**Background**

Builders of packing machines, feeders and sheet conveyors need an unpowered idler roller with a resilient running face. It supports and guides belts, cartons and coated sheet on a fixed shaft. Bare steel rollers scratch the goods.

We make machine parts in small lots. We have sawing, milling, turning, grinding of metals, sheet-metal work, welding, moulding and casting of plastics and rubber, and surface treatment. Trade suppliers deliver stock metal, resins and standard machine elements.

**Goals**

- Carry 1,500 N spread along the face, with 200 N of end thrust in short spells.
- Run 40,000 hours at full load and 1 m/s, in either direction, with no lubrication on site.
- Start turning, unladen, at a pull of 1 N or less at the running face.
- Leave no marks on painted or printed sheet.
- Run true within 0.2 mm on its shaft.

**Constraints**

- The shaft is 10 g6 (9.986 to 9.995 mm), does not turn and passes right through the roller.
- Adjustable set collars, 16 mm across and 10 mm long, hold the roller endways. The fitter leaves 0.2 to 0.5 mm of end play. The side plates clamp the shaft directly outside the collars.
- The belt line fixes the running face at 55 mm diameter, within 0.2 mm. Existing frames fix the length between the collar faces at 260 mm, within 0.5 mm.
- Mass is at most 2.2 kg, so that one hand can hold the roller while the other feeds the shaft through.
- It works indoors in dry, dusty air at -10 to 60 °C. There is no wash-down.
- Volume is 2,000 a year, in lots of 100 to 200.
- Works cost is at most 45 euros each, with no more than 2,000 euros for tooling made only for this size.

# The design

## What the belt and the shaft ask for

1. **Each end carries 750 N.** The 1,500 N is spread along the face, so the ends share it equally. One turn passes π × 55 = 172.8 mm of belt, so 1 m/s is 347 rpm. In 40,000 hours that makes 347 × 60 × 40,000 = 833 million turns.

2. **The thin shaft sets the tilt at the ends.** The middle of an 11 mm wide bearing sits about 15.5 mm from the clamp: 10 mm of collar and half the bearing. Treated as a cantilever, the shaft slopes 750 × 15.5² / (2 × 206,000 × 491) = 0.0009 rad, or 3 minutes of arc. A deep-groove ball bearing accepts about 10, so self-aligning bearings are not needed.

## Turning freely for 40,000 hours

3. **Ball bearings, not plain bushes.** With a friction coefficient of 0.1, two bushes on a 10 mm shaft would drag with 1,500 × 0.1 × 5 = 750 N mm. That is 27 N at the running face and 27 W of heat inside a covered tube.

4. **Size 6300, 10 × 35 × 11 mm.** The life needs a dynamic rating of 750 × ∛833 = 7,060 N. The slimmer 6200 has about 5,400 N and would reach only 18,000 hours. The 6300 has 8,100 N: (8,100/750)³ = 1,260 million turns, or 60,000 hours. Its static rating is 3,450 N, 4.6 times the load.

5. **Metal shields, not rubbing seals.** The air is dusty but dry, and the roller must start at 1 N. A shield leaves a 0.2 mm gap at the inner ring and adds no rubbing. It keeps in the grease and keeps out coarse dirt, but not water.

## A core that holds the bearings true

6. **A thick tube in one piece.** A solid 44 mm steel core, bored for the bearings and with a 12 mm hole for the shaft, weighs 2.7 kg and breaks the mass limit alone. A thin tube with two separate bearing housings is lighter, but adds two turned parts and two joints that must be aligned. The thick tube meets the mass limit without them, so cost decides for it.

7. **Steel C45, not aluminium.** Aluminium grows about 11 millionths per degree more than the bearing. From 20 to 60 °C a 35 mm seat would open by 35 × 40 × 0.000011 = 0.015 mm, more than the average press fit of 0.011 mm.

8. **44 mm outside, 30 mm bore.** Stock tube of 48 × 9 mm already has the 30 mm bore, so its middle is left as drawn. Turning 2 mm a side off the outside leaves room for the tube's eccentricity, size tolerance and bow. This leaves 4.5 mm of steel round each seat, 4.1 mm at its mouth, and 5.5 mm for the cover. On supports 249 mm apart the core sags 5 × 1,500 × 249³ / (384 × 206,000 × 144,200) = 0.01 mm.

9. **The outer ring gets the press fit.** It turns relative to the load and would creep in a loose seat. The seat is 34.984 mm, with limits of 34.975 and 34.992 mm. A tighter seat would use up the bearing's internal play, so the bearings are ordered with the larger C3 clearance.

10. **A shoulder inside, no circlip outside.** Each seat is 11 mm deep, so the bearing lies flush and its inner ring meets the collar directly. A circlip would set each bearing inward, and the inner rings would no longer span the 260 mm between the collars. The 30 mm shoulder touches only the outer ring; the 16 mm collar touches only the inner ring. Thrust passes through one shoulder and one bearing to one collar.

11. **No spacer between the inner rings.** The collars are set with end play and do not clamp the rings, so a spacer would be one more part with no work to do.

## A face that grips without marking

12. **Cast polyurethane, 90 Shore A.** It resists wear better than common rubbers and contains no carbon black to rub off on the sheet. The load is 1,500 / 258.6 = 5.8 N per mm of tread, which calls for a firm grade.

13. **Poured round the core, not injected or sleeved.** An injection mould for a 260 mm insert would exceed the tooling budget. A stretched sleeve loses its grip as the plastic relaxes. A plain tube mould is cheap and lets the resin bond to primed steel. At 200 N thrust the bond carries 200 / (π × 44 × 260) = 0.006 MPa, so the core needs no grooves.

14. **Bevelled ends.** A 1.5 mm flat land stays next to the core. A 10° bevel, 4 mm wide, then takes the tread back 0.7 mm, so the belt does not load the cover right at the end of the bond.

## Making 100 to 200 at a time

- **Core:** saw the tube and turn the outside. Hold that outside in a collet to face and bore each end, so both seats follow the same surface. Blacken the steel against rust; the film is about 0.001 mm and leaves the fits alone.
- **Bond face:** plug the ends, degrease, blast the outside to bare steel, degrease again and prime.
- **Cover:** stand the warm core upright in an open mould, centred by plugs in its seats. Pour degassed resin with 1 mm of stock a side and a spare head at the top for bubbles, then cure.
- **Tread:** locate the roller on both bearing seats and turn the tread in one cut. This ties its run-out to the axis it will turn on. Then cut the bevels and remove the head.
- **Bought:** two 6300ZZ C3 bearings per roller.

## Bearings go in last

1. Finish all curing and turning, so that heat and grit never reach the bearings.
2. Clean and gauge both seats. Gauge the bearings too: reject bores under 9.995 mm, and match each outer ring to a seat that grips it.
3. Press in the first bearing to its shoulder, pushing on the outer ring only. The 1.5 mm lead-in at 15° starts it square.
4. Turn the roller over and press in the second.
5. Pass a 9.995 mm test shaft through, spin the roller, measure run-out and oil the black ends.

## Check against the brief

| Target | Verdict |
|---|---|
| 1,500 N load | Core and bearings met: 750 N per bearing against 3,450 N static; core sag 0.01 mm; tilt 3 minutes. Lasting dents in the cover to be tested |
| 200 N thrust | Met: one bearing takes it, against a limit of about 860 N; its 27.5 mm lever adds only 200 × 27.5 / 249 = 22 N of radial load; 1.2 MPa at the shoulder, 0.006 MPa in the bond |
| 40,000 hours | Bearing fatigue met, at 60,000 hours. Grease life, fine dust past the shields and cover wear to be tested; the grease is likely to end before the steel does, so its life at 60 °C must first be worked out from the maker's data, and a longer-lived fill ordered if it falls short of 40,000 hours |
| Starting pull of 1 N | To be tested; estimate 0.7 N. Stiff grease at -10 °C may call for a low-torque fill |
| No marks | To be tested on the customers' sheet |
| Run-out of 0.2 mm | To be tested; estimate 0.13 mm at worst |
| 55 mm diameter, 260 mm length | Drawn at 55 and 260 mm; gauged in production. End play of 0.5 mm already puts the collar faces 260.5 mm apart, the most allowed, so the 238 mm between the core's shoulders needs a minus-only tolerance, which isn't in the model yet. The cover's growth at 60 °C is still to be worked out against the 0.2 mm on diameter |
| 10 g6 shaft | To be tested on every roller. Bearing bores run from 9.992 to 10.000 mm, so the extremes can meet 0.003 mm tight; bores under 9.995 mm must be gauged out before pressing |
| 2.2 kg | Met: core 1.62 + cover 0.24 + bearings 0.11 = 1.97 kg |
| -10 to 60 °C | The seat fit hardly changes, since core and bearing are both steel; cover and bond to be tested |
| 45 euros each | Not costed. Stock tube, an undrilled middle bore and standard bearings serve it |
| 2,000 euros of tooling | Not costed. The plain tube mould serves it, but the number of moulds for a lot of 200 must be worked out |

Trade-offs I accept, except the one marked open:

- **Clamping:** in a frame where the shaft only rests in slots, the tilt reaches 10 minutes at about 300 N. The full load needs clamped ends.
- **End play:** without a spacer, collars forced together load the bearings endways. The limit for so small a bearing is about 860 N, a quarter of the static rating.
- **Fit extremes (not accepted, still open):** the smallest bearing in the largest seat is 0.003 mm loose. The tightest pairing can close the smallest C3 clearance by 0.006 mm too much; the spin test must find it. It won't find a loose ring, so bearings must be gauged and matched to their seats.
- **Water:** the shields do not seal against it.

design.py (build123d, millimetres) builds the pieces and their assembly, and ends with product, the parts list, where each made piece names the folder of its shop programs. Its other words: bodies: what moves as one, the first standing still; joins: how the copies of a body hold; joints: a tree, each at 0 in the pose drawn; order: each copy with the way it comes from, and how far; show: about six seconds of the product at work; stands: false if it is held, hung or bolted down; mounted: what a wall, door or bench holds; part_of: the larger machine; in_place: wound, tied or threaded where it sits; carries: the load of its use; yearly: how many are made in a year; spec: the ratings, loads, sizes and flows of such a product; tolerances: datums, sizes and fits that matter, by piece.

FILE: design.py
"""Polyurethane idler roller 55 x 260 on two 6300ZZ bearings, for a machine's fixed 10 mm shaft."""

from math import radians, tan

from build123d import *


ROLLER_D = 55
LENGTH = 260
END = LENGTH / 2
AXIS_Z = ROLLER_D / 2

# Bearing 6300ZZ to ISO 15, bought; its bore takes a shaft of 10 g6
# Clearance C3 (0.008 to 0.023), since the press fit closes the raceway by about 0.006, 0.014 at most
BORE = 10
BEARING_D = 35
BEARING_W = 11
BEARING_CORNER = 0.6
INNER_RING_D = 17.5
RING_EDGE = 0.2
RUNNING_GAP = 0.2
SHIELD_D = 30.5
SHIELD_FLAT_D = 26
SHIELD_BEND = 1
SHIELD_RIM_W = 0.8
SHIELD_SUNK = 0.3  # its flat and rim, below the faces of the rings
GUTTER_SUNK = 1.2
RECESS = 1.5  # for the shield in the outer ring
NOTCHES = 11
NOTCH_W = 0.4

# Core
CORE_D = 44
CORE_BORE = 30  # the tube's own bore; its shoulders touch the outer rings only
SEAT_D = BEARING_D - 0.016  # housing seat for a 6300, 35 N7 to ISO 286
SEAT_LIMITS = (BEARING_D - 0.025, BEARING_D - 0.008)  # N7, but no tighter than M7, to spare the bearing's play
SEAT_CORNER = 0.4  # clears the bearing's corner
LEAD_L = 1.5  # longer than the bearing's corner, so that the ring starts square
LEAD_ANGLE = 15  # to the axis
LEAD_W = LEAD_L * tan(radians(LEAD_ANGLE))

# Cover
BEVEL_W = 4  # radial; a flat land stays next to the core
BEVEL_ANGLE = 10
BEVEL_L = BEVEL_W * tan(radians(BEVEL_ANGLE))


def make_core():
    """Blackened steel tube with a bearing seat in each end; its outside is blasted and primed from end to end."""
    with BuildPart() as core:
        with BuildSketch(Plane.XZ) as wall:
            with Locations((CORE_BORE / 2, 0)):
                Rectangle((CORE_D - CORE_BORE) / 2, LENGTH, align=(Align.MIN, Align.CENTER))
            with GridLocations(0, LENGTH - BEARING_W, 1, 2):
                Rectangle(SEAT_D, BEARING_W, mode=Mode.SUBTRACT)
            fillet(wall.vertices().group_by(Axis.X)[1].sort_by(Axis.Y)[1:3], SEAT_CORNER)
        revolve(axis=Axis.Z)
        with Locations(Rot(0, 0, 0), Rot(180, 0, 0)), Locations((0, 0, END - LEAD_L / 2)):
            Cone(SEAT_D / 2, SEAT_D / 2 + LEAD_W, LEAD_L, mode=Mode.SUBTRACT)
    return core.part


def make_cover():
    """Polyurethane, 90 Shore A, cast round the core and bevelled at both ends."""
    with BuildPart() as cover:
        with BuildSketch(Plane.XZ):
            with BuildLine():
                Polyline((CORE_D / 2, 0), (CORE_D / 2, END), (ROLLER_D / 2 - BEVEL_W, END),
                         (ROLLER_D / 2, END - BEVEL_L), (ROLLER_D / 2, 0))
                mirror(about=Plane.XZ)
            make_face()
        revolve(axis=Axis.Z)
    return cover.part


def make_bearing_inner_ring():
    """Stands still on the machine's shaft."""
    with BuildPart() as ring:
        with BuildSketch():
            Circle(INNER_RING_D / 2)
            Circle(BORE / 2, mode=Mode.SUBTRACT)
        extrude(amount=BEARING_W)
        bore, outside = ring.edges().filter_by(GeomType.CIRCLE).group_by(SortBy.RADIUS)
        fillet(bore, BEARING_CORNER)
        chamfer(outside, RING_EDGE)
    return ring.part


def make_bearing_outer_ring():
    """Turns with the core, and has a recess for a shield on each side."""
    with BuildPart() as ring:
        with BuildSketch():
            Circle(BEARING_D / 2)
            Circle(INNER_RING_D / 2 + RUNNING_GAP, mode=Mode.SUBTRACT)
        extrude(amount=BEARING_W)
        fillet(ring.edges().filter_by(GeomType.CIRCLE).group_by(SortBy.RADIUS)[-1], BEARING_CORNER)
        with Locations((0, 0, RECESS / 2), (0, 0, BEARING_W - RECESS / 2)):
            Cylinder(SHIELD_D / 2, RECESS, mode=Mode.SUBTRACT)
    return ring.part


def make_bearing_shield():
    """A raised flat, a gutter and a notched, rolled rim; z = 0 is the bearing's face."""
    eye, flat, rim = INNER_RING_D / 2 + RUNNING_GAP, SHIELD_FLAT_D / 2, SHIELD_D / 2
    top, gutter = -SHIELD_SUNK, -GUTTER_SUNK
    with BuildPart() as shield:
        with BuildSketch(Plane.XZ) as section:
            Polygon((eye, top), (eye, -RECESS), (rim, -RECESS), (rim, top), (rim - SHIELD_RIM_W, top),
                    (rim - SHIELD_RIM_W, gutter), (flat + top - gutter, gutter), (flat, top), align=None)
            _, shoulder, *roll = section.vertices().group_by(Axis.Y)[-1].sort_by(Axis.X)
            fillet(shoulder, SHIELD_BEND)
            fillet(roll, RING_EDGE)
        revolve(axis=Axis.Z)
        with BuildSketch(), PolarLocations(rim - SHIELD_RIM_W / 2, NOTCHES):
            Rectangle(SHIELD_RIM_W + NOTCH_W, NOTCH_W)
        extrude(amount=gutter, mode=Mode.SUBTRACT)
    return shield.part


if __name__ == "__main__":
    core, cover = make_core(), make_cover()
    outer_ring, inner_ring, shield = make_bearing_outer_ring(), make_bearing_inner_ring(), make_bearing_shield()
    middle = Location((0, 0, AXIS_Z), (0, 90, 0))
    seats = [middle * Rot(turn, 0, 0) * Pos(0, 0, END - BEARING_W) for turn in (180, 0)]
    sides = [Pos(0, 0, BEARING_W), Rot(180, 0, 0)]
    assembly = Compound(children=[
        middle * core,  # Core-1
        middle * cover,  # Cover-1
        *[seat * outer_ring for seat in seats],  # Bearing outer ring
        *[seat * inner_ring for seat in seats],  # Bearing inner ring
        *[seat * side * shield for seat in seats for side in sides],  # Bearing shield
    ])

BEARING = f"ball bearing 6300ZZ C3 {BORE} x {BEARING_D} x {BEARING_W}"
INNER_RINGS = ["Bearing inner ring-1", "Bearing inner ring-2"]
OUTER_RINGS = ["Bearing outer ring-1", "Bearing outer ring-2"]
SHIELDS = [f"Bearing shield-{n}" for n in (1, 2, 3, 4)]
RADIAL_LOAD, THRUST = 1500, 200  # newtons, with both ends of the shaft clamped in the frame next to the collars

product = {
    "name": f"Polyurethane idler roller {ROLLER_D} x {LENGTH}",
    "yearly": 2000,
    "part_of": "conveyor",
    "pieces": {
        "Core": {"folder": "core", "material": "steel C45", "finish": "blackened steel"},
        "Cover": {"folder": "cover", "material": "cast polyurethane", "finish": "#88b870 plastic"},
        # The outer ring's mass includes balls, cage and grease
        "Bearing outer ring": {"bought": BEARING, "material": "bearing steel 100Cr6", "finish": "polished steel", "grams": 38},
        "Bearing inner ring": {"bought": BEARING, "material": "bearing steel 100Cr6", "finish": "polished steel", "grams": 12},
        "Bearing shield": {"bought": BEARING, "material": "steel DC01", "finish": "#d9d5b8 nickel", "grams": 1.5},
    },
    "bodies": {"inner rings": INNER_RINGS, "roller": ["Core-1", "Cover-1", *OUTER_RINGS, *SHIELDS]},
    # The cover is cast onto blasted steel and bonded by a primer, whose film is left out
    "joins": [["Cover-1", "Core-1", "overmould"], *[[ring, "Core-1", "press"] for ring in OUTER_RINGS]],
    "tolerances": {"Core": {"datums": [[SEAT_D / 2, 0, BEARING_W / 2 - END], [(SEAT_D + CORE_D) / 4, 0, -END]], "features": [
        {"at": [0, 0, side * (END - BEARING_W / 2)], "size": [round(limit - SEAT_D, 3) for limit in SEAT_LIMITS]} for side in (-1, 1)]}},
    "joints": [{"name": "spin", "type": "hinge", "on": "inner rings", "moves": "roller", "at": [0, 0, AXIS_Z], "axis": [1, 0, 0]}],
    "order": [
        {"put": ["Core-1"]},
        {"put": ["Cover-1"], "in_place": "poured"},
        {"put": [OUTER_RINGS[0], INNER_RINGS[0], *SHIELDS[:2]], "from": [-1, 0, 0], "travel": 2 * BEARING_W},
        {"put": [OUTER_RINGS[1], INNER_RINGS[1], *SHIELDS[2:]], "from": [1, 0, 0], "travel": 2 * BEARING_W},
    ],
    "show": [{"move": {"spin": 720}, "seconds": 6, "steady": True}],
    "stands": False,
    # The inner rings slide on the machine's shaft, between set collars that leave 0.2 to 0.5 of end play
    "mounted": INNER_RINGS,
    "carries": [{"on": ["Cover-1"], "newtons": RADIAL_LOAD}],
    "spec": {
        "size": [LENGTH, ROLLER_D, ROLLER_D],
        "grams": 1970,
        "mates": [[ring, "bearing 6300"] for ring in INNER_RINGS],
        "loads": [{"on": "Cover-1", "newtons": RADIAL_LOAD, "way": [0, 0, -1], "at": [0, 0, ROLLER_D]},
                  {"on": "Cover-1", "newtons": THRUST, "way": [1, 0, 0], "at": [0, 0, ROLLER_D]}],
    },
}
